# Shelf restocking robot for walk-in drink coolers

**Who and why**
- For a company that runs these robots in convenience stores, and pays for their upkeep. Staff now refill the drink shelves from behind, in the cold.
- The robot takes drinks from the stock rack on one side of the aisle and sets them into the display lanes on the other.

**Work**
- 1,800 drinks a day; at peaks, one every 20 s.
- Up to 2.1 kg (a full two-litre bottle).
- Bottles: 28 mm neck, 30 mm cap, 33 mm support ring. Cans: 53 and 66 mm.
- Lanes along 1.8 m of aisle, 350 to 1,450 mm above the floor, sloping up to 5 degrees.
- Drinks stand up to 800 mm to either side of the robot's floor strip, from its middle.
- 60 mm free above the caps.

**Room**
- Except for the arm and the safety controls at the aisle's door, a strip 440 mm wide and 3.3 m long; 650 mm wide at its closed end.
- Ceiling at 2.2 m.
- Concrete floor, anchors allowed. Walls, ceiling and racks bear no load.
- Installed mass up to 100 kg.

**Surroundings and supply**
- 2 to 8 °C, with dew when the door opens.
- 100 V, 700 W.

**Safety**
- Nobody may reach the moving arm, though the aisle's door is only 100 mm beyond its reach. Anyone shut in can get out.
- In a power cut nothing falls.
- IEC 60204-1, ISO 13855, ISO 14119.

**Upkeep**
- Any motor, gear or circuit board is exchanged on site with hand tools, within an hour.

**Business**
- 150 a year.
- Build cost up to 2.5 million yen; tooling up to 4 million yen in all.

The designer's answer:

## What the aisle asks for

Of the 20 s per drink, looking, approaching and gripping need most, so a long move may take about 4 s. At 0.6 m/s and 1.5 m/s², 1.8 m takes 1.8/0.6 + 0.6/1.5 = 3.4 s. Two cases size the structure: 2.1 kg at full reach, and the carriage running into the end of its track at full speed.

## Decisions

**1. Travel, turn and lift carry a folding arm.** A fixed jointed arm in the middle would need √(0.9² + 0.8² + 0.65²) = 1.37 m of reach, since the grips lie from about 0.45 to 1.75 m high. The bottle alone would load its shoulder with 21 N x 1.2 m = 25 N m. A straight ram of 800 mm would stick out into the opposite rack. An arm with upright axes folds, and its motors carry no weight. Three lengths of 250 mm, on a shoulder 210 mm from the turning axis, reach 960 mm.

**2. The hand enters level and holds the neck.** A hand from above doesn't fit into 60 mm. A suction cup on the cap holds about 32 N (26 mm across, 60 kPa) against 21 N of weight, and lets go in a power cut. So two fingers close on the cap, with a lip under the support ring. Rubber ridges centre the cans. The pads open from 24 to 84 mm. A self-locking 8 x 2 screw with left and right threads drives both fingers, each with 60 N.

**3. The track comes in three like beds.** Each is 840 mm of aluminium extrusion, so one jig serves all. The seats for rails and rack are milled in one set-up. Two size 20 rails 256 mm apart take the tipping load. Travel needs about 54 kg x 1.5 m/s² = 81 N plus friction; the 200 W servo gives 0.64 N m x 10 x 0.9 / 15 mm = 384 N.

**4. The ends stop softly.** A runaway brings 9.7 J of motion and 750 N x 30 mm = 22.5 J of drive: 32 J. A hydraulic absorber of 50 J and 30 mm stroke stands at each end. A short rubber buffer would raise the force, and so the tilt on the turn bearing. With the absorber that tilt is an estimated 500 N m, of 580 allowed.

**5. The whole column turns.** The turn joint hangs under the deck, about 10 mm above the track covers. The cable chain's loop needs that height anyway, so the joint costs no lift height. Its motor gives 0.6 N m x 100 x 0.7 = 42 N m. A loaded arm of about 5 kg m² (estimated) then gains 8 rad/s². A slip ring in the hollow shaft spares the operator a twisting cable. The mount ring, 176 mm wide, fills a 146 mm bore in the deck, through which the 142 mm joint lifts out; with a smaller bore the deck would have to come off too. At 500 N m of tilt each of the ring's eight M5 screws pulls 4 x 500 / (8 x 0.16) = 1,560 N, or 110 MPa.

**6. A belt lifts.** A 20 mm screw with 20 mm lead would need 1,500 rpm for 0.5 m/s, above its whirling speed over 1.6 m. The 50 mm belt has no such limit. The 400 W servo gives 1.27 N m x 86/24 x 0.95 / 14.3 mm = 302 N, against 133 N of weight; its brake holds 400 N. The column is a hollow 50 x 60 extrusion with two size 15 rails. Under the arm's 50 N m it leans about 2.5 mm at the top, which the hand's cameras see.

**7. One joint serves shoulder and elbow.** It is a 70 mm strain-wave unit, rated at 7.8 N m by its gear. It sits between two 17 mm milled plates, and a second bearing below steadies it. The operator stocks one spare for both places.

**8. The wrist follows the lanes' slope.** Pitch needs about 6.8 N m under the payload. Its motor gives 0.1 x 100 x 0.7 x 30/20 = 10.5 N m by a 15 mm belt. It moves 20 degrees up and 90 down; the empty hand can hang, which shortens the arm's swing. Yaw gives 7 N m, with an upright axis while the hand is level.

**9. The door stays bolted.** A person covers 1.6 m/s x 0.5 s = 0.8 m while the robot stops, and the door is 0.1 m away. So a spring bolts the door until 2 s after a stop, and an escape release opens it from inside. On a stop the axes ramp down under power; after 0.5 s the power drops and the brakes close.

## How the pieces are made at 150 a year

- **Sawn extrusions** (6063): beds, end beams, legs, column, stop pillar; drilled in jigs.
- **Laser-cut sheet and plate** (5052; steel for two hoods and a shim): covers, deck, skirts, roof plate. Bends keep to one radius per sheet.
- **Milled plate** (6061): foot, lift frame, bracket, yokes, forearm, palm, sliders. Pockets have cutter-sized corners; paired bores share a set-up.
- **Turned:** joint housings, shields and covers in 6061; shafts in stainless 303, with ground seats.
- **Sintered PA12:** forearm hood, trunk guide, belt cover, hand tray, fingers. No tools.
- **Injection-moulded ABS:** only the two halves of the lift carriage's box. It has 1 degree of draft, and 3 degrees where the mould's halves shut on each other.
- **Spun:** the cable drum.
- **Bought:** servos, gears, motors, bearings, rails, belts, rack, slip ring, absorbers, cameras, computer, supplies and safety parts.

## Cables

A chain in the track's channel brings power and signals to the carriage. The slip ring passes them to the column. A flat cable hangs from the cap in a loop of 28 mm radius, ten times its thickness, down to the drum on the lift. From there a 14 mm harness runs over the arm. Each bus board's inlet has more poles than its branches, so a service fitter can't swap them. The four boards of our own are to be coated against dew, which the model doesn't call for yet.

## Assembly and service

1. Dowel, level and anchor the beds; fit rails, blocks and rack.
2. Build the joints on the bench.
3. Screw the carriage's legs to the blocks; fit covers, end beams, absorbers, switches, stop pillar and supply box.
4. Fit the deck with the turn joint, then the travel drive; set the pinion's mesh.
5. Fit the foot, column and lift drive.
6. Fit the lift frame, cap and belt; close box and drum.
7. Add the arm, then the hand.
8. Plug the harness, test the stop, zero the axes, calibrate the cameras.

Each joint of arm and wrist comes off by screws and one outside plug; at shoulder and elbow two dowels must also be driven out. A dowel clocks each output. The turn joint lifts out through the deck, after the column; its leads unplug at the deck board, under the deck cover.

## Check against the brief

- **One drink in 20 s, 1,800 a day:** to be tested; travel along the 1.8 m of lanes takes 3.4 s.
- **2.1 kg:** met with the hand level: pitch bears 6.8 of 10.5 N m, the lift 133 of 302 N. With the hand down and turned sideways, yaw would have almost no margin (about 6.8 of 7 N m), so the controller must keep a loaded hand out of that pose.
- **Bottles and cans:** sizes met; grip on wet cans to be tested. Beside a can each finger needs about 16 mm plus its opening; the buyer must be asked whether the lanes leave that.
- **1.8 m of lanes:** met, 2.0 m in use.
- **350 to 1,450 mm, 5 degrees:** met; the lift brings the pads from 380 to 1,880 mm, and pitch follows the slope.
- **800 mm to either side:** met, about 900 mm on the shorter side.
- **60 mm above caps:** met on level lanes, missed on deep racks whose lanes rise away by 5 degrees; the hand's highest point is 29 mm above the cap, and the arm's 49. Where a lane rises away from the robot by 5 degrees, the harness over the elbow comes to about 63, some 500 mm behind the cap, and on the upper arm to 63 + 80 x tan 5° = 70 at the edge of the deepest rack, 800 - 220 = 580 mm behind the cap: 10 too high, and to be tested on deep racks. From that edge to the elbow the harness must run 12 to 5 mm lower; the upper yoke, on which it already lies, must make room for it and be checked for strength.
- **Strip:** met, about 400 mm wide (570 at the closed end with the mains cord) and 2.95 m long. The stop pillar stands at the door. Only the floor bears load; the pull on the beds' anchors in a crash has to be worked out.
- **2.2 m ceiling:** met, 2.0 m with the hand raised at the top.
- **100 kg:** met on paper. The budget was 76 kg; the parts add up to about 87 kg.
- **700 W:** not shown until supplies with an efficiency of at least 0.82 are chosen and the draw is measured; the two could deliver 720 W together, and would then draw about 720/0.9 = 800 W. So the controller holds all drives together to 450 W; with 120 W for the logic that draws 570/0.9 = 633 W, or 695 W if the supplies' efficiency is only 0.82, but joint starts of travel and lift may be gentler.
- **Cold and dew:** to be tested; bought drive boards and computer must be ordered fit for dew.
- **Door and escape:** provided, and laid out to IEC 60204-1, ISO 13855 and ISO 14119; conformity isn't shown until the safety circuit is assessed and the stopping time tested.
- **Power cut:** met. Brakes hold lift (400 N against 133) and wrist (at pitch 0.2 x 100 x 30/20 = 30 N m against 6.8), the screw holds the drink. Turn, shoulder and elbow may coast.
- **Exchange within an hour:** to be tested, and doubtful for the turn joint, which lies under the column. It lifts out through the deck on its mount ring, so the deck stays on its legs; how to hold the column meanwhile must be worked out. The column is drilled through its own rails, so a spare rail must be picked to suit.
- **Cost:** not shown; the build (2.5 million yen) and the tooling (4 million, with box moulds and extrusion dies) must be quoted before release. Sawn, cut and printed pieces, a single moulded box and the shared arm joint serve it.

Trade-offs and open points:
- The absorber's force curve is assumed, and must be checked cold.
- If the travel brake also shuts during a full-speed crash, the turn bearing is overloaded. That brake holds no weight and must be a weaker one; the torque that keeps the tilt below 580 N m, yet stops the carriage before the door is freed, has to be worked out, and the carriage will roll further in a power cut.
- The travel servo runs at 3,820 rpm at full speed, above its rated 3,000 but below its limit of 5,000; 200 W x 0.9 / 0.6 m/s still gives 300 N.
- With the hand level, yaw is free only from -114 to +92 degrees; the controller keeps it there.
- The elbow has no buffered stop; one must be added just beyond its 150 degrees.
- Lift belt and pinion lie open, behind the locked door.

The model that follows has neither the lower harness, the weaker travel brake nor the elbow's stop yet. All three hold up its release.

design.py (build123d, millimetres) builds the pieces and their assembly, and ends with product, the parts list, where each made piece names the folder of its shop programs. Its other words: bodies: what moves as one, the first standing still; joins: how the copies of a body hold; joints: a tree, each at 0 in the pose drawn; stops: copies that meet at the end of a range; couples: gears, screws, belts and cables; followers: pushed along until they touch; cables: drawn only; order: each copy with the way it comes from, and how far; show: about six seconds of the product at work; stands: false if it is held, hung or bolted down; mounted: what a wall, door or bench holds; yearly: how many are made in a year; spec: the ratings, loads, sizes and flows of such a product; turn: leaves its place by turning; drives: what moves each axis; tools: tool points with their payload; unit: two parts of one bought reducer or screw. Part 1 of 6:

FILE: design.py
"""Drink restocking robot: floor track, turning column, belt lift, SCARA arm, two-axis wrist and neck gripper."""

from collections import defaultdict
from math import acos, asin, atan2, cos, degrees, hypot, pi, radians, sin, tan
from typing import NamedTuple

from build123d import *


def ring_of(circle, count, start=0):
    """Points on a bolt circle."""
    return [(circle / 2 * cos(a), circle / 2 * sin(a)) for a in (radians(start + 360 * k / count) for k in range(count))]


def grid(us, vs):
    return [(u, v) for u in us for v in vs]


def shifted(points, du, dv):
    return [(u + du, v + dv) for u, v in points]


def both(*sizes):
    """Each size to either side of the middle."""
    return [side * size for size in sizes for side in (-1, 1)]


# ---------------------------------------------------------------- standards and fits
PITCH = {2: 0.4, 2.5: 0.45, 3: 0.5, 4: 0.7, 5: 0.8, 6: 1.0}  # ISO 261 coarse
CLEARANCE = {2: 2.4, 2.5: 2.9, 3: 3.4, 4: 4.5, 5: 5.5, 6: 6.6, 8: 9}  # ISO 273 medium
COUNTERBORE = {2: 4.4, 2.5: 5.2, 3: 6.2, 4: 7.6, 5: 9.2, 6: 10.8}
LEAD_IN = 0.4  # chamfer on bores, spigots and shaft ends
PILOT_PLAY = 0.05  # off the spigot
GLUE_GAP = 0.04
SEAT_GRIP = 0.01  # bearing seats: k5 on shafts, N7 in bores
SEAT_PLAY = 0.01  # H7, where an outer ring floats on a wave washer
WAVE_T, WAVE_GAP, WAVE_PRESS = 0.25, 0.8, 0.2  # that washer: its strip, its room, and how much higher it is drawn
DOWEL_GRIP, DOWEL_PLAY = 0.02, 0.02  # reamed holes for ISO 2338 pins: the one that holds it, and the one that slips over it
EDGE_BREAK = 0.3  # on cut edges that a hand meets, where the piece is too large to tumble
ENTRY = 1.5  # chamfer that leads a link into its slot
HUB_GRIP, HUB_PLAY = 0.03, 0.03  # pressed hubs; keyed hubs
THIN, SHEET, STOUT, PLATE, THICK = 1.21, 1.9, 3.04, 4.76, 9.53  # stock sheet and plate
WALL, DRAFT, SHUT_OFF = 2.5, 1, 3  # plastic covers; the edges of their openings lean more, where the mould's halves shut on each other
BOARD = 1.6
SQUEEZE = 0.5  # a clamp squeezes a cable, or a hole its boot, by this much
STOP_PIN, STOP_SLEEVE, STOP_PROUD = 6, 10, 8  # end stops: a dowel in a rubber sleeve


class Guide(NamedTuple):
    """A profile rail and its block."""
    rail_w: float
    rail_h: float
    rail_screw: float
    rail_hole: tuple  # and its counterbore
    rail_web: float  # under the screw's head
    block_w: float
    block_l: float
    height: float
    skirt: float  # from the rail's foot to the block
    across: float
    along: float
    screw: float
    thread: float


SIZE_20 = Guide(20, 15.5, 5, (6, 9.5), 7, 42, 69, 28, 6, 32, 32, 5, 7)
SIZE_15 = Guide(15, 12.5, 4, (4.5, 7.5), 7, 34, 57, 24, 4.5, 26, 26, 4, 6)
SIZE_9 = Guide(9, 6.5, 3, (3.5, 6), 3, 20, 40, 10, 2, 15, 16, 3, 3.6)


class Joint(NamedTuple):
    """A hollow strain-wave joint. Its z = 0 is the face between gear and housing; the output looks up."""
    name: str
    size: int
    d: float
    ring_h: float
    ring_circle: float
    ring_screw: float
    output_d: float
    output_circle: float
    output_screw: float
    flex_d: float
    body_d: float
    cover_circle: float
    cover_screw: float
    stator_d: float
    stator_l: float
    rotor_d: float
    brake_l: float
    bearing: str
    shaft_d: float
    bearing_d: float
    bearing_w: float
    shaft_bore: float
    tube_d: float
    tube_bore: float
    board_d: float
    lead_d: float
    socket_w: float
    loop: tuple  # corners of the motor lead's service loop, under the board
    rise: float = 3  # of the output over the gear ring
    bolts: int = 6

    @property
    def length(self):
        """Of the housing: a bearing at each end, stator and brake between, with 3 mm of air, or 4 mm with a brake."""
        return 2 * self.bearing_w + self.stator_l + 3 + (self.brake_l + 1 if self.brake_l else 0)

    @property
    def mouth(self):
        """Of the housing; a brake is one step wider than the stator."""
        return self.stator_d + 2 * SEAT_STEP * bool(self.brake_l)

    @property
    def top(self):
        return self.ring_h + self.rise

    @property
    def rim(self):
        """Of the cover."""
        return -self.length - SHIELD_T

    @property
    def bottom(self):
        return self.rim - COVER_H

    @property
    def ring_holes(self):
        return ring_of(self.ring_circle, self.bolts, 180 / self.bolts)

    @property
    def output_holes(self):
        return ring_of(self.output_circle, self.bolts)

    @property
    def output_pin(self):
        """Between two screws, so that a link goes on in one position only."""
        return ring_of(self.output_circle, 1, 180 / self.bolts)

    @property
    def cover_holes(self):
        return ring_of(self.cover_circle, 4, 60)

    @property
    def board_holes(self):
        """Unevenly spaced, so that the board goes on in one position only."""
        return [p for angle in (60, 210, 300) for p in ring_of(self.board_d - 9, 1, angle)]


class BusBoard(NamedTuple):
    """A row of headers, from +x to -x: ten poles for the inlet, so that its lead fits nowhere else, and eight for each branch.
    A branch has its 48 V and 24 V fuse, in A; a heavy port takes its 48 V by a header of its own: four poles for the inlet, else two."""
    size: tuple
    pitch: float
    ports: dict
    heavy: tuple = ()
    row: float = 0
    heavy_row: float = 0

    @property
    def holes(self):
        return grid(both(self.size[0] / 2 - 3.5), [0])

    def x_of(self, port):
        return ((len(self.ports) - 1) / 2 - list(self.ports).index(port)) * self.pitch


BUS_BOARDS = {
    "Deck board": BusBoard((116, 46), 21, {"inlet": (0, 0), "lift": (15, 1), "trunk": (7, 5), "turn": (5, 1), "travel": (15, 1)}, ("inlet", "lift", "travel"), -12, 12),
    "Junction board": BusBoard((74, 22), 12.5, {"inlet": (0, 0), "shoulder": (3, 1), "computer": (0, 3), "hand": (0, 3), "forearm": (5, 2)}),
    "Forearm board": BusBoard((62, 22), 12.5, {"inlet": (0, 0), "pitch": (2, 1), "yaw": (2, 1), "elbow": (3, 1)}),
}
SPACER_H, HEADER_H, HEAVY_HEADER_H, HEAVY_PEG, INLET_PEG = 3, 10, 15, (3.5, -5.5), (5.3, -5.5)  # Molex Micro-Fit 3.0 and Mega-Fit

OUTPUT_PILOT, OUTPUT_THREAD, OUTPUT_PIN, OUTPUT_PIN_IN, OUTPUT_PIN_OUT = 2, 9, 3, 5, 3
DIAMOND_SHANK, DIAMOND_SINK, DIAMOND_LAND, DIAMOND_WAIST = (4, 8), 0.5, 0.8, 2.2  # the turn joint's pin; its shank ends below the flange's face
SHIELD_T, COVER_H, COVER_BAND, COVER_FLOOR, BOARD_DROP = 3, 15, 7, 2, 5
TUBE_FLANGE, BLIND_BORE, LEAD_BUSH, PLUG_NOTCH = 1.5, 40, 1.2, BOARD_DROP + 0.2
OUTPUT_TRACK, MOTOR_TRACK, TRACK_W, TRACK_T = 1.5, 6, 3, 1.5  # the encoders' magnet tracks lie side by side, this far outside the tube
HEAD_H, HEAD_GAP = 1, 0.5  # a read head under each track
JOINT_SOCKET, JOINT_PLUG = (6, 3.6), (8, 7)  # length and height of the socket at a board's edge, and of the plug's grip outside the cover
SEAT_STEP, END_WINDING = 1, 2  # the shoulders on which stator, magnet sleeve and brake stop; the copper beyond the iron
CLIP_T, CLIP_W, CLIP_GAP, CLIP_GROOVE, CLIP_DEPTH, BEARING_SINK = 0.55, 1.3, 3.5, 0.6, 0.4, 1.5  # retaining rings on both rings of the lower rotor bearing
DISC_PLAY = 0.05  # the brake disc slides on two flats of the shaft
MOTOR_SOCKET, MOTOR_GRIP, LOOP_Z, DRIVER_SPACER = (6, 6.2), 5, -5.9, (2.2, 4)  # under the board: length and height of the motor's socket, its plug's grip, its lead's level
SLIP_D, SLIP_TOP, SLIP_FOOT, SLIP_HOLES = 22, 58, (36, 5.8), ring_of(29, 3, 60)  # capsule slip ring in the turn joint's hollow shaft
SLIP_STACK, SLIP_SHAFT, SLIP_HEAD, SLIP_FLATS, SLIP_PLAY = (15, 54), 12, (20, 73), 16, 0.4  # its rotor: diameter and top of its rings and of its head, and the flats that drive it
SLIP_LEAD_D, SLIP_PORTS, SLIP_BUSH_L = 5, grid(both(8), [-9.8]), 8  # its two sleeves of eight PTFE cores leave by the cover's wall
SLIP_DOG_D, SLIP_DOG_HOLES = 48, grid(both(18), [0])
SMALL_LOOP, LARGE_LOOP = ((-6, 14), (7.5, 11.5), (7.5, 2)), ((-26, 24), (-6, 30), (3, 28))
TURN_JOINT = Joint("Turn", 32, 142, 28, 132, 5, 115, 100, 5, 82, 104, 95, 3, 85, 14, 54, 0, "6707", 35, 44, 5, 30, 28, 25, 84, 3.6, 26, LARGE_LOOP, rise=14, bolts=12)
ARM_JOINT = Joint("Arm", 14, 70, 16, 62, 3, 53, 45, 3, 35, 70, 62, 3, 38, 15, 23, 0, "6802", 15, 24, 5, 11, 10, 7.8, 42, 3, 16, SMALL_LOOP)
WRIST_JOINT = Joint("Wrist", 11, 56, 13, 49, 2.5, 42, 36, 2.5, 27, 56, 49, 2.5, 38, 10, 23, 9, "6801", 12, 21, 5, 8.8, 8, 5.6, 42, 3, 16, SMALL_LOOP)
TURN_FLANGE_T = 13  # of the turn joint's housing
STEADY = (50, 62, 6)  # bearing 6710 under shoulder and elbow
FLAT_X, FLAT_ROWS = 31, (-6, -21)  # the arm joint's face for its lug
FLAT_HOLES, FLAT_PINS, FLAT_PIN, FLAT_GRIP = grid(both(10.5), FLAT_ROWS), grid([0], FLAT_ROWS), (6, 14), 6.5  # four M5 of class 10.9; two dowels take the arm's twist

# ---------------------------------------------------------------- pose and links
TURN, SHOULDER, ELBOW, YAW = 10, -100, -12, 8
LIFT_Z = 1125  # underside of the carriage box
SHOULDER_X, ARM_Z = 210, 117  # on the lift carriage
UPPER_ARM, FOREARM, WRIST_DROP, GRIP_X = 250, 250, 6, 250
GRIP = 15  # half the opening, on a 30 mm cap

# ---------------------------------------------------------------- track
TRACK_FAR, MODULE, MODULES = 1040, 840, 3  # like lengths of bed, joined on site
TRACK_LENGTH = MODULE * MODULES
TRACK_NEAR = TRACK_FAR - TRACK_LENGTH
MODULE_ENDS = [TRACK_FAR - MODULE * k for k in range(MODULES)]
BED_X, BED_FLOOR, BED_PAD, BED_H, BED_WEB = (-70, 226), 3.5, 10, 49, 3.5
BED_SHOULDER, SEAT_STOCK = BED_PAD + 2, 0.5  # the pads as extruded; what the mill takes off the other seats
RAIL_X = (-56, 200)
CHANNEL_X = (36, 82)
COVER_X = {"left": (-60, CHANNEL_X[0]), "right": (CHANNEL_X[1], 204)}
COVER_SCREW_X = {"left": (-28, 29), "right": (89, 172)}
END_COVER, COVER_SEAM, COVER_MARGIN = 198, 1, 30
LONG_COVER = MODULE - END_COVER
END_COVER_SCREWS = [COVER_MARGIN, END_COVER - COVER_MARGIN]
LONG_COVER_SCREWS = [COVER_MARGIN + 10, 315, LONG_COVER - COVER_MARGIN]  # from the far end
TRAVEL_RAIL_HOLES = list(range(60, TRACK_LENGTH, 120))  # every second hole of the rail
RACK_MODULE, PINION_TEETH, RACK_SIDE, RACK_Z, RACK_LEDGE = 1.5, 20, 15, 28, 10
RACK_HOLES = list(range(140, TRACK_LENGTH, 280))
RACK_SCREW_X = CHANNEL_X[1] - 6
PINION_AT = (CHANNEL_X[1] - RACK_SIDE + RACK_MODULE - RACK_MODULE * PINION_TEETH / 2, 183)
PAD_X = (RAIL_X[0] + 17.5, RAIL_X[1] - 17.5)  # beside the rails: floor anchors, levelling screws, and the dowels between two beds
ANCHORS = grid(PAD_X, (-40, -MODULE / 2, 70 - MODULE))
LEVELLERS, SPLICE_PINS, SPLICE_DEPTH = shifted(ANCHORS, 0, -30), grid(PAD_X, [BED_SHOULDER / 2]), 10
BED_END_HOLES = [(x, BED_H - 6) for xs in COVER_SCREW_X.values() for x in xs]
BEAM_TOP, BEAM_H, BEAM_W, BEAM_T = 76.2, 50.8, 38.1, 6.35
FAR_BEAM_X, NEAR_BEAM_X = (-105, 340), (-105, 241)
ABSORBER_D, ABSORBER_PITCH, ABSORBER_L, ABSORBER_STROKE, ABSORBER_Z = 20, 1.5, 110, 30, 46  # a shock absorber in each beam
ABSORBER_ROD, ABSORBER_GUIDE, ABSORBER_PISTON, ABSORBER_CAP, ABSORBER_NUT = 6, 20, (12, 10), (18, 10), (26, 8)
LIMIT_X, LIMIT_HEAD, LIMIT_BODY, LIMIT_ENTRY = -65, 20, (56, 50, 30), (46, 15)  # a limit switch on each beam, with a cable entry to either side
LIMIT_HOLES, LIMIT_WEB = grid(both(20), [17]), 13  # EN 50047, wide body
LEVER, LEVER_SHAFT, LEVER_ROLLER, LEVER_REST, LEVER_SWING = (75, 12, 4), 6, (18, 7), 45, 70  # its roller lever
STATION_X, STATION_Y, STATION_Z, DOOR_SWITCH_Z = -330, -2350, 1000, 800  # on a post at the aisle's door, which stays locked until the arm is at rest
PILLAR, PILLAR_WALL, PILLAR_TOP, PILLAR_FOOT, PILLAR_ACCESS, STATION_HOLES = 63.5, 2, 1070, 140, 9, grid(both(35), [0])
STATION, STATION_KNOBS, DOOR_SWITCH, STOP_LEAD_X, STOP_LEAD_D = (120, 70, 55), both(28), (190, 40, 42), 12, 8
LOCK_HEAD, LOCK_SLOT, ESCAPE_KNOB = 40, (5, 20, 26), (28, 22)  # the guard lock's head with the slot for the door's tongue, and its escape release
CHAIN_W, CHAIN_H, CHAIN_R, CHAIN_X = 26, 20, 48, 51.5  # cable chain in the track's channel
CHAIN_FIXED_Y, CHAIN_MOVING_Y, CHAIN_LOW = -380, -160, BED_FLOOR + CHAIN_H / 2
CHAIN_TOP = CHAIN_LOW + 2 * CHAIN_R
LINK_L, LINK_FLOOR, LINK_HOLES = 45, 2.5, grid([0], (15, 30))  # its end links
POWER_D, SIGNAL_D = 9, 7  # the two cables in it
POSTS = {"Supply post": (80, 4.5), "Hood post": (55, 7)}  # length and stud of the hexagon spacers
SUPPLY_X, SUPPLY_Y, SUPPLY_H = (100, 370), (1085, 1295), PLATE + POSTS["Supply post"][0] + THIN
SUPPLY_POSTS = grid((SUPPLY_X[0] + 13, SUPPLY_X[1] - 13), (SUPPLY_Y[0] + 13, SUPPLY_Y[1] - 13))
TUB_INSET, LID_H, GASKET_T, GASKET_SQUEEZE, GASKET_W, SUPPLY_FOOT, WASHER_T = 4, 12, 3, 1, 5, 18, 0.8  # a welded tub under a sealed lid
TUB_X, TUB_Y = ((low + TUB_INSET, high - TUB_INSET) for low, high in (SUPPLY_X, SUPPLY_Y))
EARTH_AT, BOND_AT, HOOD_EARTH_AT, LUG_T = (114, 1215), (114, 1268), (150, 1270), 0.8  # earth studs: mains, and both ends of the lid's wire
STUD_L, TOOTHED_T = 10, 0.5  # a toothed washer lies under and over each lug
EARTH_STACK = LUG_T + 2 * TOOTHED_T
UNIT_ROW, UNIT_STEP = 1147, 9
SUPPLY_UNITS = {  # middle and size of each unit on the base plate
    "Drive supply": ((235, 1240), (218, 80, 41)),
    "Breaker": ((335, UNIT_ROW), (36, 76, 68)),
    "Logic supply": ((298, UNIT_ROW), (30, 76, 70)),
    "Braking chopper": ((266, UNIT_ROW), (26, 76, 50)),
    "Contactor": ((226, UNIT_ROW), (45, 76, 57)),
    "Safety relay": ((188, UNIT_ROW), (23, 76, 70)),
    "Terminal block": ((160, UNIT_ROW), (24, 76, 40)),
}
BOOT_D, BREAKER_HANDLE = 30, (14, 6, 12)  # the breaker is worked through a rubber boot in the lid
EAR, EAR_T = 10, 3.5  # screw ears of these units
INLET_AT, POWER_EXIT, SIGNAL_EXIT, STOP_EXIT = (340, 60), (1160, 23), (1128, 23), (1144, 57)  # glands in the tub's back and left walls
GLANDS = {"Cable gland": (16, 9, 19), "Trail gland": (20, 13, 24)}  # thread, bore and hexagon

# ---------------------------------------------------------------- floor carriage
DECK_Z, DECK_X, DECK_Y = 145, (-120, 246), (-230, 226)
DECK_CUT = (-92, 90)  # the far left corner is cut away
DECK_WINDOW = ((128, 214), (-190, 128))
DECK_BORE = 146  # the turn joint lifts out through it
LEG_HALF, LEG_T, LEG_FOOT, LEG_OUT, LEG_IN = 215, 10, 7, 24, 21
LEG_Z = BED_PAD + SIZE_20.height
LEG_H = DECK_Z - THICK - LEG_Z
BLOCK_Y = both(175)
LEG_TOP_Y = [-190, -65, 65, 190]
LEG_END_Z = [50, 85]
LEG_DRIVE_Y, LEG_BOARD_Y, LEG_EARTH_Y, LEG_UNIT_Z = 70, -60, -170, 55
SKIRT_Z, SKIRT_SLOT = 57, (CHAIN_X - CHAIN_W / 2 - 3, CHAIN_X + CHAIN_W / 2 + 3, CHAIN_TOP + CHAIN_H / 2 + 3)
DECK_COVER_X, DECK_TAB = (111, 250), (91, -15, 75)
DECK_COVER_DROP = 65  # its flange passes over the far beam
DECK_COVER_SCREWS = [(97, -4), (97, 21), (120, -210), (238, -130), (238, 0), (238, 214)]
HOOD_X, HOOD_Y, HOOD_H = (-90, 130), (140, 226), POSTS["Hood post"][0] + THIN
HOOD_POSTS = grid((-72, 116), (HOOD_Y[0] + 7, HOOD_Y[1] - 7))
SERVO, TRAVEL_SERVO_L, TRAVEL_AXIS_Z = 60, 95, 166  # 60 mm servo frame
GEAR_NOSE_D, GEAR_FLANGE_T, PINION_BORE, PINION_HUB = 50, 6, 14, (25, 12)
PINION_KEY = (5, 20, RACK_Z + 13 - DECK_Z, PINION_BORE)  # DIN 6885: width, length, place, shaft
GEAR_HOLES = shifted(grid(both(20), both(35)), *PINION_AT)
MESH_SLOT = 2  # the travel gear slides by this much to set the pinion's backlash
TRAVEL_OUTLET = ((-106, -80), 15, -25)  # for its leads, under the servo
BATTERY_CASE = ((-169, -120), (-28, -6), (26, 48))  # of its absolute encoder; it stands out of the hood
HANGER_HOLES = shifted(grid([0], (5, LINK_L - 5)), CHAIN_X, CHAIN_MOVING_Y)
DRIVE_SIZE, DRIVE_HOLES, SOCKET, SOCKET_X = (56, 36, 22), grid(both(24), [0]), (9, 14, 5), (-12, 0, 12)  # boxed servo drive
DRIVE_FLANGE, PLUG_H, PLUG_NOSE = 4, 9, 9  # its plugs are angled
MOUNT_D, MOUNT_T, MOUNT_SINK, MOUNT_HOLES = 176, 8, 5.2, ring_of(160, 8, 22.5)
TURN_STOP_R = 67  # a post on the mount ring meets a pin under the foot

# ---------------------------------------------------------------- column
FLANGE_D, FLANGE_T, FLANGE_BORE, FLANGE_SPIGOT = 120, 8, 25, 30
FOOT_Z = DECK_Z + MOUNT_T + 1 + FLANGE_T
FLANGE_SEAT = DECK_Z - THICK + TURN_JOINT.rise - FOOT_Z
FOOT_X, FOOT_FRONT, FOOT_BACK, FOOT_BASE, CHEEK_T, FOOT_TOP, COLLAR_TOP, COLLAR_X = (-60, 36), -56, 43, 10, 10, 245, 276, 20
FOOT_HOLES = grid([29], both(22)) + grid([-47], both(12.5)) + grid(both(13), [-49])
COLUMN_X, COLUMN_W, COLUMN_D, COLUMN_WALL, COLUMN_TOP = -35, 50, 60, 3.5, 1879
COLUMN_FOOT = FOOT_Z + FOOT_BASE
COLUMN_GROOVE = (-46, 3, 0.8)  # place, width, depth
COLUMN_RIB = (15, 10)  # corner ribs that take the screws
COLUMN_BOLTS, BOLT_SINK = grid((COLUMN_X - 17, COLUMN_X + 17), (203, 235)), 6.2
SHIM_T = 0.46  # between column and front cheek
COLUMN_ENDS = shifted(grid(both(18), both(24)), COLUMN_X, 0)
COLUMN_PLUGS = grid([-17], (590, 835, 990, 1555))
COLUMN_PORT = (185, 20)  # height and size of the hole for the trunk cable
LIFT_RAIL_X = (COLUMN_X - 17.5, COLUMN_X + 17.5)
LIFT_RAIL_Z = (FOOT_TOP + 1, COLUMN_TOP - 1)
LIFT_RAIL_HOLES = [36 + 120 * k for k in range(14)]  # every second hole of the rail
BELT_X, PULLEY_Z, IDLER_Z, BELT_W, BELT_T = 15, 208, 1843, 50, 1.7  # HTD 5M; every belt is drawn as its back alone, without teeth
PULLEY_TEETH, PULLEY_BORE, PULLEY_HALF = 18, 14, 27
LIFT_BEARING, LIFT_SHOULDER, LIFT_SHAFT_END = (12, 24, 6), 32, 76  # 6901
LIFT_KEYS = [(5, 30, 0, PULLEY_BORE), (4, 20, 65, LIFT_BEARING[0])]
LIFT_SERVO_X, LIFT_SERVO_L, LIFT_SERVO_SHAFT, LIFT_SERVO_REACH, SHAFT_FLAT = -91, 100, 14, 30, 0.5
SERVO_KEYSEAT, SERVO_KEY = (5, 20, 14, LIFT_SERVO_SHAFT), (5, 10, 9, LIFT_SERVO_SHAFT)  # DIN 6885, as on a stock 400 W servo of the 60 mm frame
LIFT_OUTLET = ((1, 21), (-30, -14), 12)  # for its leads, on the servo's end
SERVO_PILOT, SERVO_HOLES = 50, ring_of(70, 4, 45)
STAGE_TEETH, STAGE_Y, STAGE_BELT_T, STAGE_HUB = (24, 86), (55, 75), 1.2, (26, 10)  # 3GT
STAGE_HALF = (STAGE_Y[1] - STAGE_Y[0]) / 2 + 1
CHEEK_OUT, CHEEK_FOOT = COLUMN_D / 2 + CHEEK_T, COLUMN_FOOT - 2
CHEEK_SCREWS = grid((-50, -20, 26), both(CHEEK_OUT - CHEEK_T / 2))
MOTOR_PLATE_T, MOTOR_PLATE_R, MOTOR_SLOT = 8, 44, 2
GUARD_HOLES, GUARD_BACK, GUARD_SINK = grid([-38], (PULLEY_Z - 7, PULLEY_Z + 7)), 79, 17
CASE_X, CASE_Y, CASE_Z = (-58, 10), (-80, -CHEEK_OUT), (192, 243)
CASE_HOLES, CASE_LID_HOLES = shifted(DRIVE_HOLES, sum(CASE_X) / 2, 219), grid((-35, -13), [-74])
CASE_POST, FEED_AT, FEED_D = (30, 10), (-1, 183), 20  # length and stud of the spacers that hold drive and case; the hole passes the feed's plug
LAMP_AT = (-74, 231)
BUMPER_X, BUMPER_LEDGE, BUMPER_SEAT = 41.5, 243, 9.5  # the lift's bumpers meet the side plate, beside the belt; a ledge of the front cheek and a lug of the cap carry them
BUMPER_D, BUMPER_L = 20, 15
LOWER_BUMPER, UPPER_BUMPER = (BUMPER_X, (CHEEK_T - SHIM_T) / 2 - CHEEK_OUT), (BUMPER_X, -30)
CAP_T, CAP_X, CAP_Y = 14, (-62, 31), (-33, 53)
FORK_HALF, FORK_T, FORK_BRIDGE, FORK_GAP, FORK_DROP = 14, 8, 12, 4, 11
TENSION_HOLES = grid([BELT_X], both(20))
TRUNK_D, TRUNK_RISE, TRUNK_DROP = 8, (-47, -8), (0, 75)
RIBBON_W, RIBBON_T = 13, 2.8  # the flat travelling cable from the cap to the drum
RIBBON_R = 10 * RIBBON_T  # of its rolling loop
TRUNK_HEADING = degrees(atan2(TRUNK_DROP[1] - TRUNK_RISE[1], TRUNK_DROP[0] - TRUNK_RISE[0]))
TRUNK_SPAN = hypot(TRUNK_DROP[0] - TRUNK_RISE[0], TRUNK_DROP[1] - TRUNK_RISE[1])
TRUNK_ENTRY = shifted(ring_of(4 * RIBBON_R, 1, TRUNK_HEADING + 90), *TRUNK_DROP)[0]
TAIL_END, TAIL_HALF, COUPLING_W, COUPLING_EAR = TRUNK_SPAN - 10, 12, 11, (12, 3)  # the cap's tail carries the coupling between the two cables
COUPLING_HOLES = grid([TAIL_END - COUPLING_EAR[0] / 2], both(8.5))
TRUNK_CLAMP, TRUNK_CLAMP_HOLES = 30, grid([0], both(11))

# ---------------------------------------------------------------- lift carriage (z = 0 is the underside of its box)
BOX_X, BOX_FRONT, BOX_H, WING_X, WING_Z, WING_BLEND = (-108, 75), -70, 135, -72, 85, 10
BOX_SCREWS, BOX_BACK_SCREWS = [(-94, 113), (9, 113), (-17, 13)], [(-88, 60), (22, 20)]
BOX_SEAM, BOX_BELLY = 0.4, 1.2  # between its halves; how far the draft lets its floor sink there
BOX_PASS_X, BOX_PASS_Y, PASS_FLARE = (-65, 55), {-1: -48, 1: 55}, 2  # opening in the floor; it is wider at the seam
GUARD_NOTCH = ([BELT_X + x for x in both(28.5)], (-5, 9.5))  # the box comes down over the stage guard
BACK_Y, BACK_T, BACK_X, FRAME_Z = COLUMN_D / 2 + SIZE_15.height, 10, -99, 5
BOX_BACK = BACK_Y + BACK_T + WALL
BOX_END, BOX_CORNER, BOX_EDGE = {-1: BOX_FRONT, 1: BOX_BACK}, 8, 4.5
LIFT_BLOCK_Z = (31.5, 92.5)
LIFT_BLOCK_HOLES = [p for x, z in grid(LIFT_RAIL_X, LIFT_BLOCK_Z) for p in shifted(grid(both(SIZE_15.across / 2), both(SIZE_15.along / 2)), x, z)]
SIDE_X, SIDE_T, SIDE_FRONT = 32.4, 16, -43
SIDE_MID = SIDE_X + SIDE_T / 2
STRIKE_Y, STRIKE_Z = -16, 111  # the side plate's notch for the upper bumper
BOX_POST, BOX_SINK = SIDE_FRONT - PLATE - BOX_FRONT, 2
SIDE_BACK_HOLES, SIDE_FRONT_HOLES = grid([SIDE_MID], (14, 50, 84, 116)), grid([SIDE_MID], (30, 100))
SIDE_PINS, SIDE_PIN = grid([SIDE_MID], (32, 100)), (6, 14)  # two dowels take the arm's moment into the back plate
CLAMP_Z, CLAMP_T, CLAMP_HALF, CLAMP_HOLES = (6, 72), 7, 37, grid(both(31), (14, 39, 64))
CLAMP_GROOVES = 13  # six teeth of each end of the belt, and one between
CLAMP_BEVEL = 4  # its upper edge clears the idler's flanges while the bumper is squeezed
ROOF_HOLES = [(SIDE_MID, 0), (SIDE_MID, 30), (-50, BACK_Y + BACK_T / 2), (22, BACK_Y + BACK_T / 2)]
ROOF_PASS, ROOF_SLOT, BACK_NOTCH = ((-65, SIDE_X), (-43, BACK_Y)), ((-30, 13), 87), 14
TROUGH_X, TROUGH_BACK, TROUGH_WALL, TROUGH_Z, TROUGH_EAR, TROUGH_HOLES = (-22, 11.5), 85.4, 1.6, (85, 216), 3, grid((-28, 17.5), [93])  # the trunk guide
COMPUTER_X, COMPUTER_Z, COMPUTER_HOLES = (-102, -72), (12, 100), grid([-87], (22, 90))
FIN_DEPTH, FAN, FAN_X, FAN_Z = 12, 40, (-104, -97), 52  # its fan blows into the fins, up and down
VENT_W, VENT_MOUTH, VENT_PITCH, VENT_ROWS, FLOOR_VENT_X, WING_VENT = 4, 4.5, 7, 6, (-99, -89), (-91, 135.5, 26)  # air comes in by the side wall, and leaves by the floor and the wing's back
STEP_D, STEP_BORE, DRUM_D, DRUM_Z, DRUM_H, DRUM_EDGE = 190, 174, 260, 160, 55, 5
DRUM_HOLES = ring_of((STEP_D + STEP_BORE) / 2, 6, 30)
DRUM_DISH, DISH_DEPTH = (196, 208), 5  # the sunk middle of its top, at the foot and the brim of the step
DRUM_TRACK = 111  # middle of the drum's chamber
DRUM_BOARD_ANGLE, HARNESS_ANGLE, WING_ANGLE = -5, 35, 180
DRUM_PASS, GROMMET_T, GROMMET_LIP = (48, 26), 0.8, 1.5  # the two cable slots in its floor, and their rubber lining
HATCH_ARC, HATCH_SCREW_ARC, HATCH_Z, HATCH_H, HATCH_PORT = 22, 14, 33, 30, 24
BRACKET_HALF, BRACKET_SEAT, BRACKET_Z, BRACKET_WEB = 14, 2, 44, 8
BRACKET_HOLES = grid(both(7), (58, 122))
GUIDE_X, GUIDE_Z, GUIDE_HALF, GUIDE_HOLES = (98, 117, 157, 238), 177, 15, grid([105], both(7))

# ---------------------------------------------------------------- arm (x along each link, z = 0 midway between the yoke plates)
YOKE_GAP, YOKE_T, YOKE_NECK, YOKE_BLEND = 28, 17, 20, 40
GEAR_FACE = YOKE_GAP - 1 - ARM_JOINT.ring_h
LUG_END, LUG_HALF, LUG_H, LUG_SLOT, TONGUE = 60, 16, 26, 42, 10
LUG_BOLTS, LUG_SPOT, LUG_PINS = grid([51], both(20)), (9.8, 2), [(51, -2.5), (47, 12.5)]  # spot-faced for ISO 7380 heads; two dowels hold the link level
SHOULDER_STOPS = grid([41.5], both(10.5))  # on the lug; the upper yoke meets them
WEB_X, WEB_HALF, WEB_SEAT, WEB_HOLES = (85, 165), 10, 2, grid((95, 125, 155), [0])
BRIDGE_X, BRIDGE_HALF, BRIDGE_H, BRIDGE_HOLES = 72, 20, 22, grid([72], both(14))
HARNESS_D, WRIST_HARNESS_D, FEED_LEAD_D, LEAD_D, CABLE_ROOM = 14, 11, 7, 6, 1  # the braid before and after the forearm's feed leaves it; that feed; a sheathed branch of eight cores
HARNESS_Z = YOKE_GAP + YOKE_T + (HARNESS_D + CABLE_ROOM) / 2
ROOT_X, FORK_IN, FORK_PLATE = (72, 100, 132), 33, 6
ROOT_HOLES = grid((107, 125), both(17))
ROOT_BOARD_X, ROOT_FLOOR, ROOT_WEB, HOOD_HOLES, HOOD_PORT = 96.5, -11, 6, grid([116], both(27)), (14, 8.6)
ELBOW_NOTCH = (ROOT_BOARD_X + BUS_BOARDS["Forearm board"].x_of("elbow"), LEAD_D + 2 * CABLE_ROOM)  # in the root's rim, for the elbow's lead
NOSE_R, PITCH_CENTRES = 28, 87.1  # for a belt of 60 teeth
PITCH_X = FOREARM - PITCH_CENTRES
PITCH_TEETH, PITCH_BELT_Y, BELT_ROOM = (20, 30), (41.5, 56.5), 0.3  # HTD 5M
TEETH_LENGTH, TEETH_END, TOOTH_TIP, BELT_FLANGE = PITCH_BELT_Y[1] - PITCH_BELT_Y[0] + 2 * BELT_ROOM, PITCH_BELT_Y[1] + BELT_ROOM, 0.5, 50
PITCH_SLOT = 1  # a jack screw slides the pitch joint by this much to tension its belt
JACK_X, JACK_Y, JACK_HALF, JACK_HOLES = (193, 201), 26.5, 13, grid([197], (-WRIST_DROP - 9, -WRIST_DROP + 9))
PITCH_BEARING, TRUNNION_PILOT, TRUNNION_CIRCLE = (35, 44, 5), 12, 26  # 6707
TRUNNION_HOLES, TRUNNION_PIN = ring_of(TRUNNION_CIRCLE, 6), ring_of(TRUNNION_CIRCLE, 1, 30)  # a dowel takes the wrist pulley's torque into the cradle
BELT_COVER_Y, BELT_COVER_SINK, BELT_COVER_HOLES, LABEL_RECESS = 61, 7.5, grid((196, 219), [-WRIST_DROP]), (50, 16)
CRADLE_HALF, CRADLE_CHEEK, CRADLE_FLOOR = FORK_IN - 0.5, 20, 4
PITCH_RANGE, YAW_RANGE = (-20, 90), (-120, 120)  # in use; the stops lie just beyond
STUB_END, PITCH_STOP_R, PITCH_STOP_ROOM, YAW_STOP_ROOM = 11, 27, 1, 0.4  # each stop pin runs in an arc with this much room

# ---------------------------------------------------------------- hand (origin where pitch and yaw axes meet)
PALM_Z, PALM_T, PALM_HALF, HAND_X = 31, 7, 51.5, (62, 188)
PALM_NECK, PALM_TONGUE, YAW_STOP_DEPTH = 20, (222, 15, 2), 2.5
YAW_FACE = PALM_Z - 1 - WRIST_JOINT.ring_h
HAND_CHEEK, TRAY_Z, TRAY_T = 5, -9, 4
HAND_IN = PALM_HALF - HAND_CHEEK
CHEEK_HOLES, TRAY_HOLES = (78, 140, 182), grid((74, 180), [-4.5])
TRAY_BACK = 68  # it clears the belt cover when the hand hangs down
GRIP_RAIL_X, GRIP_RAIL_L = {1: 156, -1: 132}, 90  # left and right finger
GRIP_RAIL_HOLES = [5, 45, 85]
GRIP_BLOCK_Y = -15.5  # from the finger's face
SCREW_AT, GRIP_MOTOR_X, GRIP_LEAD = (178, 7.5), 98, 2  # Tr 8 x 2, as near the fingers as it goes
GRIP_BEARING, GRIP_PULLEY_D, GRIP_BELT_Y = (5, 11, 4), 12.2, (-46, -41)  # MR115; GT2, 20 teeth
GRIP_MOTOR, GRIP_MOTOR_FACE, GRIP_MOUNT_T, GRIP_MOTOR_HOLES = (22, 62), -33, 6, ring_of(17, 3, 90)
GRIP_MOUNT_HOLES = grid((GRIP_MOTOR_X - 8, GRIP_MOTOR_X + 8), [GRIP_MOTOR_FACE - GRIP_MOUNT_T / 2])
NUT_D, NUT_FLANGE = 12, (14.5, 1.5)
SLIDER_Y, SLIDER_Z, SLIDER_PAD, SLIDER_END = (-11.5, -1.5), (-1, 14), 5, 212
FINGER_X, FINGER_H, FINGER_T, FINGER_HOLES = (192, 290), 25, 18, grid([207], (6, 18))
FINGER_FACE, GRIP_RANGE = 0.5, (12, 42)
LIP_HALF, LIP_TIP, LIP_Z, LIP_CHAMFER, RING_GROOVE = 14, -1.5, (1, 3), 0.7, (2.3, 6)  # the groove over the lip takes a support ring within 2 mm of height
PAD_L, PAD_H, PAD_BACK, PAD_Z, PAD_SQUEEZE = 44, 12, 3, 16, 0.2
RIDGE_X, RIDGE_R = 11.5, 2  # two ridges of each pad make a V, which holds a can of 53 or 66 clear of the lip
CAMERA, CAMERA_PITCH, CAMERA_WINDOW = (90, 25, 25), 45, (58, 16)  # stereo depth camera
USB_AT, USB_SHELL, USB_BODY, USB_WINDOW = (16, -5), (8.3, 2.5, 6.5), (12, 6.5, 18), (14, 8)  # USB-C, in each camera's back
SIDE_CAMERA_X, FRONT_CAMERA_X = 111, 171
HAND_LAMP_AT, HAND_LAMP_D = (104, 12), 22
KEEL_X, KEEL_HALF, KEEL_Z = (TRAY_BACK, 156), 25.5, -34
HAND_BOARD, HAND_BOARD_AT, HAND_BOARD_HOLES = (80, 42), (112, -27), grid(both(36), both(17))
HARNESS_SLOT, HUMP_X, HUMP_H, HUMP_HOLES = (52, 88), (36, 92), 15, grid([47], both(11.5))
CAP_D, CAP_H, CAP_TOP, NECK_RING, BOTTLE_D, BOTTLE_H = 30, 17, 24, 33, 70, 225  # PCO 1881 neck

# ---------------------------------------------------------------- features
WAYS = {"+x": Rot(0, 90, 0), "-x": Rot(0, -90, 0), "+y": Rot(-90, 0, 0), "-y": Rot(90, 0, 0), "+z": Rot(0, 0, 0), "-z": Rot(180, 0, 0)}
DOWN = (Align.CENTER, Align.CENTER, Align.MAX)
CENTRE = [(0, 0)]
CUT = Mode.SUBTRACT


def seats(way, level, points=CENTRE):
    """Places on the face that looks this way at this level; points give the other two coordinates."""
    k = "xyz".index(way[1])
    return [Pos(*p[:k], level, *p[k:]) * WAYS[way] for p in points]


def at_x(x):
    return Plane.YZ.offset(x)


def at_y(y):
    """A sketch plane in x and z; it extrudes toward -y."""
    return Plane.XZ.offset(-y)


def at_z(z):
    return Plane.XY.offset(z)


def block(xs, ys, zs, mode=Mode.ADD):
    with Locations((min(xs), min(ys), min(zs))):
        Box(*(abs(b - a) for a, b in (xs, ys, zs)), align=Align.MIN, mode=mode)


def boss(places, d, depth):
    with Locations(*places):
        Cylinder(d / 2, depth, align=DOWN)


def hole(places, d, depth):
    with Locations(*places):
        Cylinder(d / 2, depth, align=DOWN, mode=CUT)


def seat_bore(places, d, depth):
    """A bore with a lead-in."""
    hole(places, d, depth)
    with Locations(*places):
        Cone(d / 2, d / 2 + LEAD_IN, LEAD_IN, align=DOWN, mode=CUT)


def tapped(places, m, depth=None):
    """A blind thread, 2.5 d deep unless given, drilled two pitches deeper."""
    depth = depth or 2.5 * m
    hole(places, m, depth)
    hole(places, m - PITCH[m], depth + 2 * PITCH[m])


def blind_reamed(places, d, depth):
    """It ends in the drill's point."""
    hole(places, d, depth)
    with Locations(*(p * Pos(0, 0, -depth) for p in places)):
        Cone(0, d / 2 - 0.1, 0.3 * d, align=DOWN, mode=CUT)


def counterbored(places, m, depth, sink):
    hole(places, CLEARANCE[m], depth)
    hole(places, COUNTERBORE[m], sink)


def countersunk(places, m, depth):
    """For ISO 10642 heads."""
    hole(places, CLEARANCE[m], depth)
    with Locations(*places):
        Cone(CLEARANCE[m] / 2, 1.12 * m, 1.12 * m - CLEARANCE[m] / 2, align=DOWN, mode=CUT)


def entry(plane, corner, into, length):
    """Chamfers the edge that runs through this corner of the plane; `into` gives the two ways into the metal."""
    (u, v), (du, dv) = corner, into
    with BuildSketch(plane) as wedge:
        outline([(u, v), (u + du * ENTRY, v), (u, v + dv * ENTRY)])
    extrude(wedge.sketch, length, mode=CUT)

def break_rim(part, t, size):
    """Chamfers the cut outline of a sheet of this thickness on both faces; a size of 0 leaves it as cut."""
    across = lambda e: abs(e.length - t) < 1e-4
    if size:
        chamfer({e for face in part.faces() if any(map(across, face.edges())) for e in face.edges() if not across(e) and not e.is_closed}, size)


def arc_slot(radius, start, end, width, mode=Mode.ADD):
    """The track of a stop pin between two angles, in the open sketch."""
    SlotArc(Edge.make_circle(radius, start_angle=start, end_angle=end), width, mode=mode)


def outline(corners, radius=0, mode=Mode.ADD):
    """A closed outline in the open sketch; a third number gives a corner a radius of its own."""
    turn = sum(a[0] * b[1] - b[0] * a[1] for a, b in zip(corners, corners[1:] + corners[:1]))
    face = Face(Wire.make_polygon([c[:2] for c in (corners if turn > 0 else corners[::-1])]))
    for c in corners:
        if r := (c[2] if len(c) > 2 else radius):
            face = face.fillet_2d(r, [face.vertices().sort_by_distance(c[:2])[0]])
    add(face, mode=mode)


def corners_of(us, vs):
    return [(us[0], vs[0]), (us[1], vs[0]), (us[1], vs[1]), (us[0], vs[1])]


def window(us, vs, radius=0, mode=Mode.ADD):
    outline(corners_of(us, vs), radius, mode)


def discs(points, d, mode=Mode.ADD):
    with Locations(*points):
        Circle(d / 2, mode=mode)


def two_flats(d, across, mode=Mode.ADD):
    """A circle with a flat to each side in x, in the open sketch."""
    with BuildSketch(mode=Mode.PRIVATE) as shape:
        Circle(d / 2)
        Rectangle(across, 2 * d, mode=Mode.INTERSECT)
    add(shape.sketch, mode=mode)


def mirrored(half):
    """The corners of an outline that is symmetric about its first axis."""
    return half + [(c[0], -c[1], *c[2:]) for c in reversed(half)]


def turned(section, lead_in=LEAD_IN, mode=Mode.ADD):
    """Revolves (diameter, z) corners about z, with a chamfer on each outer corner that has room for one."""
    points = [Vector(d / 2, z) for d, z in section]
    sense = sum(a.cross(b).Z for a, b in zip(points, points[1:] + points[:1]))
    corners = []
    for a, p, b in zip(points[-1:] + points, points, points[1:] + points[:1]):
        square = abs((p - a).dot(b - p)) < 1e-6 and (p - a).cross(b - p).Z * sense > 0
        if lead_in and square and p.X > 0 and min((p - a).length, (b - p).length) > 2.4 * lead_in:
            corners += [p + (a - p).normalized() * lead_in, p + (b - p).normalized() * lead_in]
        else:
            corners.append(p)
    revolve(Face(Wire.make_polygon([(c.X, 0, c.Y) for c in corners])), Axis.Z, mode=mode)


def keyseat(width, length, z, d):
    with BuildSketch(at_x(d / 2 - 0.6 * width)) as seat:
        with Locations((0, z)):
            SlotOverall(length, width, rotation=90)
    extrude(seat.sketch, width, mode=CUT)


def keyed_bore(d, key, zs):
    hole(seats("+z", zs[1]), d + HUB_PLAY, zs[1] - zs[0])
    block((0, d / 2 + 0.46 * key), both(key / 2 + 0.01), zs, CUT)


def flat_bore(d, zs):
    """For a shaft with a flat."""
    with BuildSketch(at_z(zs[0])) as bore:
        Circle((d + GLUE_GAP) / 2)
        window((d / 2 - SHAFT_FLAT + GLUE_GAP / 2, d), both(d), mode=CUT)
    extrude(bore.sketch, zs[1] - zs[0], mode=CUT)


def pulley_d(teeth, pitch):
    """Over the teeth of an HTD pulley."""
    return round(teeth * pitch / pi - {5: 1.14, 3: 0.76}[pitch], 1)


def pulley_grooves(teeth, pitch):
    """The circle on which the round grooves of an HTD pulley lie, and their diameter."""
    return pulley_d(teeth, pitch) - 0.18 * pitch, 0.66 * pitch


def grooves(teeth, pitch, z0, z1):
    circle, d = pulley_grooves(teeth, pitch)
    hole(seats("+z", z1, ring_of(circle, teeth)), d, z1 - z0)


def milled_teeth(teeth, z0, z1):
    """Cuts HTD 5M teeth with rounded tips into a turned blank."""
    circle, d = pulley_grooves(teeth, 5)
    with BuildSketch(mode=Mode.PRIVATE) as wheel:
        Circle(pulley_d(teeth, 5) / 2)
        discs(ring_of(circle, teeth), d, CUT)
        fillet(wheel.vertices(), TOOTH_TIP)
    with BuildSketch(at_z(z0)) as waste:
        Circle(circle)
        add(wheel.sketch, mode=CUT)
    extrude(waste.sketch, z1 - z0, mode=CUT)


def round_two(a, da, b, db, mode=Mode.ADD):
    """The outline round two wheels on one level, in the open sketch."""
    lean = asin((db - da) / 2 / (b[0] - a[0]))
    touch = [[(c[0] - d / 2 * sin(lean), c[1] + side * d / 2 * cos(lean)) for side in (1, -1)] for c, d in ((a, da), (b, db))]
    edges = [Edge.make_three_point_arc(touch[0][0], (a[0] - da / 2, a[1]), touch[0][1]), Edge.make_line(touch[0][1], touch[1][1]),
             Edge.make_three_point_arc(touch[1][1], (b[0] + db / 2, b[1]), touch[1][0]), Edge.make_line(touch[1][0], touch[0][0])]
    add(Face(Wire(edges)), mode=mode)


def folded(middle, t, radius):
    """The section of a bent strip, in the open sketch: its underside runs through the corners, left to right."""
    points = [Vector(p) for p in middle]
    ways = [(b - a).normalized() for a, b in zip(points, points[1:])]
    ups = [Vector(-w.Y, w.X) for w in ways]
    under, over = [(*middle[0], 0)], [(*tuple(points[0] + ups[0] * t)[:2], 0)]
    for p, a, b, wa, wb in zip(points[1:], ups, ups[1:], ways, ways[1:]):
        rising = wa.cross(wb).Z > 0
        under.append((p.X, p.Y, radius + t * rising))
        over.append((*tuple(p + (a + b) * (t / (1 + a.dot(b))))[:2], radius + t * (not rising)))
    outline(under + [(*middle[-1], 0), (*tuple(points[-1] + ups[-1] * t)[:2], 0)] + over[::-1])


# ---------------------------------------------------------------- track
def bed_section():
    """As extruded: floor, two rail pads, four webs with screw heads, and the rack's ledge."""
    (a, b), (c, d), head = COVER_SCREW_X["left"], COVER_SCREW_X["right"], BED_H - 12

    def web(x, right_foot=BED_FLOOR, left_foot=BED_FLOOR):
        return [(x + BED_WEB / 2, right_foot), (x + BED_WEB / 2, head - 2), (x + 4.5, head), (x + 4.5, BED_H),
                (x - 4.5, BED_H), (x - 4.5, head), (x - BED_WEB / 2, head - 2), (x - BED_WEB / 2, left_foot)]

    right, ledge = CHANNEL_X[1], CHANNEL_X[1] - RACK_SIDE + 3
    return [(BED_X[0], 0), (BED_X[1], 0), (BED_X[1], BED_FLOOR), (RAIL_X[1] + 14, BED_FLOOR), (RAIL_X[1] + 14, BED_SHOULDER), *web(d, right_foot=BED_SHOULDER),
            (right + BED_WEB, BED_FLOOR), (right + BED_WEB, head - 4), (c + 4.5, head), (c + 4.5, BED_H), (right - SEAT_STOCK, BED_H),
            (right - SEAT_STOCK, RACK_Z + SEAT_STOCK), (ledge, RACK_Z + SEAT_STOCK), (ledge, RACK_Z - RACK_LEDGE), (right, RACK_Z - RACK_LEDGE), (right, BED_FLOOR),
            *web(b), *web(a, left_foot=BED_SHOULDER), (BED_X[0], BED_SHOULDER)]


def cover_screws(side):
    return grid(COVER_SCREW_X[side], [-y for y in END_COVER_SCREWS] + [-END_COVER - y for y in LONG_COVER_SCREWS])


def make_track_bed():
    """Its far end lies at y = 0. The seats of both rails and of the rack are milled in one set-up; the left rail lies against its shoulder, the right one is set from it."""
    half = SIZE_20.rail_w / 2
    with BuildPart() as part:
        with BuildSketch(at_y(0)):
            outline(bed_section())
            window((BED_X[0], RAIL_X[0] + half), (BED_PAD, BED_SHOULDER), mode=CUT)
            window((RAIL_X[1] - half - 1, BED_X[1]), (BED_PAD, BED_SHOULDER), mode=CUT)
            window(CHANNEL_X, (RACK_Z, BED_H), mode=CUT)
        extrude(amount=MODULE)
        chamfer(part.faces().filter_by(Axis.Y).edges(), EDGE_BREAK)
        hole(seats("+z", BED_PAD, grid(RAIL_X, [-y for y in TRAVEL_RAIL_HOLES if y < MODULE])), SIZE_20.rail_screw, BED_PAD)
        hole(seats("+z", RACK_Z, [(RACK_SCREW_X, -y) for y in RACK_HOLES if y < MODULE]), 4, RACK_LEDGE)
        tapped(seats("+z", BED_H, cover_screws("left") + cover_screws("right")), 4, 8.5)
        counterbored(seats("+z", BED_SHOULDER, ANCHORS), 6, BED_SHOULDER, 4)
        hole(seats("+z", BED_SHOULDER, LEVELLERS), 6, BED_SHOULDER)
        hole(seats("+z", BED_FLOOR, shifted(LINK_HOLES, CHAIN_X, CHAIN_FIXED_Y - MODULE_ENDS[1])), 3, BED_FLOOR)
        tapped(seats("+y", 0, BED_END_HOLES) + seats("-y", -MODULE, BED_END_HOLES), 5)
        blind_reamed(seats("-y", -MODULE, SPLICE_PINS), 4 - DOWEL_GRIP, SPLICE_DEPTH + 1)
        blind_reamed(seats("+y", 0, SPLICE_PINS), 4 + DOWEL_PLAY, SPLICE_DEPTH + 1)
    return part.part


def make_track_cover(side, length, screws, edge=0):
    """Staff walk on it. Its far edge lies at y = 0."""
    with BuildPart() as part:
        with BuildSketch():
            window(COVER_X[side], (COVER_SEAM - length, 0), 1)
            discs(grid(COVER_SCREW_X[side], [-y for y in screws]), CLEARANCE[4], CUT)
        extrude(amount=STOUT)
        break_rim(part, STOUT, edge)
    return part.part


def make_left_cover(edge=EDGE_BREAK):
    return make_track_cover("left", LONG_COVER, LONG_COVER_SCREWS, edge)


def make_right_cover(edge=EDGE_BREAK):
    return make_track_cover("right", LONG_COVER, LONG_COVER_SCREWS, edge)


def make_left_end_cover():
    return make_track_cover("left", END_COVER, END_COVER_SCREWS)


def make_right_end_cover():
    return make_track_cover("right", END_COVER, END_COVER_SCREWS)


LEG_X = (RAIL_X[0] - LEG_OUT - LEG_T / 2, RAIL_X[1] + LEG_OUT + LEG_T / 2)
ABSORBER_AT = (LEG_X[0], ABSORBER_Z)  # it meets the heel of the carriage's left leg, under the skirt


def limit_seat(way):
    """The limit switch's place on a beam; its head is flush with the beam's face, and its y runs outward."""
    return Pos(LIMIT_X, way * LIMIT_HEAD / 2, BEAM_TOP) * Rot(0, 0, 90 - 90 * way)


def beam_section(way):
    low, under = BEAM_TOP - BEAM_H, BEAM_TOP - BEAM_T
    return [(0, low), (way * BEAM_T, low), (way * BEAM_T, under), (way * BEAM_W, under), (way * BEAM_W, BEAM_TOP), (0, BEAM_TOP)]


def make_beam(xs, way):
    """An angle across the track's end; its face on the bed is y = 0, and cables pass under it."""
    with BuildPart() as part:
        with BuildSketch(at_x(xs[0])):
            outline(beam_section(way))
        extrude(amount=xs[1] - xs[0])
        chamfer(part.faces().filter_by(Axis.X).edges(), EDGE_BREAK)
        face = "-y" if way > 0 else "+y"
        hole(seats(face, 0, BED_END_HOLES), CLEARANCE[5], BEAM_T)
        hole(seats(face, 0, [ABSORBER_AT]), ABSORBER_D, BEAM_T)  # M20 x 1.5
        hole([limit_seat(way) * p for p in seats("+z", 0, LIMIT_HOLES)], 4, BEAM_T)
    return part.part


def make_far_beam():
    return make_beam(FAR_BEAM_X, 1)


def make_near_beam():
    return make_beam(NEAR_BEAM_X, -1)


def pillar_section(inset=0):
    return corners_of(*[both(PILLAR / 2 - inset)] * 2)


PILLAR_HOLES = grid([0], [z + x for z in (STATION_Z, DOOR_SWITCH_Z) for x, _ in STATION_HOLES])


def make_stop_pillar():
    """It carries stop station and guard lock. At the weld, where 65 MPa or more remain, a 300 N lean on its top makes 33 MPa,
    and a 700 N pull at the locked door 51; 100 N on the button spring it 1.6."""
    with BuildPart() as part:
        with BuildSketch(at_z(THICK)):
            outline(pillar_section())
            outline(pillar_section(PILLAR_WALL), mode=CUT)
        extrude(amount=PILLAR_TOP - THICK)
        chamfer(part.edges().group_by(Axis.Z)[-1], EDGE_BREAK)
        hole(seats("+x", PILLAR / 2, PILLAR_HOLES), CLEARANCE[4], PILLAR_WALL)
        hole(seats("-x", -PILLAR / 2, PILLAR_HOLES), PILLAR_ACCESS, PILLAR_WALL)  # the screws' heads pass the back wall
    return part.part


def make_pillar_foot():
    with BuildPart() as part:
        with BuildSketch():
            RectangleRounded(PILLAR_FOOT, PILLAR_FOOT, 8)
            discs(ring_of(PILLAR_FOOT, 4, 45) + CENTRE, CLEARANCE[8], CUT)  # floor anchors and drain
        extrude(amount=THICK)
    return part.part


def ears(name):
    """The two screws of a unit in the supply box."""
    (x, y), (length, width, _) = SUPPLY_UNITS[name]
    return shifted([(s, 0) for s in both((length + EAR) / 2)] if length > width else [(0, s) for s in both((width + EAR) / 2)], x, y)


def make_supply_base():
    """The tub's floor; its anchors lie outside the walls, and the screws in it go in with sealant."""
    with BuildPart() as part:
        with BuildSketch():
            window(SUPPLY_X, (SUPPLY_Y[0], SUPPLY_Y[1] + SUPPLY_FOOT), 3)
            discs(SUPPLY_POSTS + [EARTH_AT, BOND_AT] + [p for name in SUPPLY_UNITS for p in ears(name)], 4, CUT)
            discs(grid((SUPPLY_X[0] + 55, SUPPLY_X[1] - 55), [SUPPLY_Y[1] + SUPPLY_FOOT / 2]), CLEARANCE[6], CUT)
        extrude(amount=PLATE)
    return part.part


def tub_wall(side):
    """The left or right half of the tub's wall."""
    end, (front, back), middle = TUB_X[side > 0] - side * SHEET, (TUB_Y[0] + SHEET, TUB_Y[1] - SHEET), sum(TUB_X) / 2
    with BuildSketch(at_z(PLATE)) as plan:
        folded([(middle, back), (end, back), (end, front), (middle, front)][::side], SHEET, SHEET)
    extrude(plan.sketch, SUPPLY_H - THIN - GASKET_T + GASKET_SQUEEZE - PLATE)


def make_left_wall():
    with BuildPart() as part:
        tub_wall(-1)
        hole(seats("-x", TUB_X[0], [SIGNAL_EXIT, STOP_EXIT]), 16.3, SHEET)  # M16 glands
        hole(seats("-x", TUB_X[0], [POWER_EXIT]), 20.3, SHEET)  # M20 gland
    return part.part


def make_right_wall():
    with BuildPart() as part:
        tub_wall(1)
        hole(seats("+y", TUB_Y[1], [INLET_AT]), 16.3, SHEET)  # M16 gland
    return part.part


def make_lid_gasket():
    """Closed-cell EPDM sponge, soft enough for the thin lid to press it all round."""
    outer = TUB_INSET - 1
    with BuildPart() as part:
        with BuildSketch():
            for inset, radius, mode in ((outer, 4, Mode.ADD), (outer + GASKET_W, 1, CUT)):
                window(*((low + inset, high - inset) for low, high in (SUPPLY_X, SUPPLY_Y)), radius, mode)
        extrude(amount=GASKET_T)
    return part.part


def tray(xs, ys, height, t):
    """A sheet lid with four folded walls and open corners; its rim lies on z = 0."""
    r, relief = t, 2.5 * t
    with BuildSketch(at_x(xs[0] + relief)) as across:
        folded([(ys[0] + t, 0), (ys[0] + t, height - t), (ys[1] - t, height - t), (ys[1] - t, 0)], t, r)
    extrude(across.sketch, xs[1] - xs[0] - 2 * relief)
    with BuildSketch(at_y(ys[1] - relief)) as along:
        folded([(xs[0] + t, 0), (xs[0] + t, height - t), (xs[1] - t, height - t), (xs[1] - t, 0)], t, r)
    extrude(along.sketch, ys[1] - ys[0] - 2 * relief)


def make_supply_hood(edge=EDGE_BREAK):
    """The tub's lid; only its earth wire hangs on it. z = 0 is its rim."""
    with BuildPart() as part:
        tray(SUPPLY_X, SUPPLY_Y, LID_H, THIN)
        break_rim(part, THIN, edge)
        hole(seats("+z", LID_H, SUPPLY_POSTS), CLEARANCE[4], THIN)
        hole(seats("+z", LID_H, [HOOD_EARTH_AT]), 4, THIN)  # for a flush self-clinching stud, which seals its own hole
        hole(seats("+z", LID_H, [SUPPLY_UNITS["Breaker"][0]]), BOOT_D, THIN)
    return part.part


# ---------------------------------------------------------------- floor carriage
def leg_section(stock=0):
    """It is extruded with stock on the faces for the blocks and the deck."""
    return [(-LEG_IN, -stock), (LEG_OUT + LEG_T, -stock), (LEG_OUT + LEG_T, LEG_H + stock), (LEG_OUT, LEG_H + stock), (LEG_OUT, LEG_FOOT), (-LEG_IN, LEG_FOOT)]


def block_holes(guide):
    return grid(both(guide.across / 2), both(guide.along / 2))
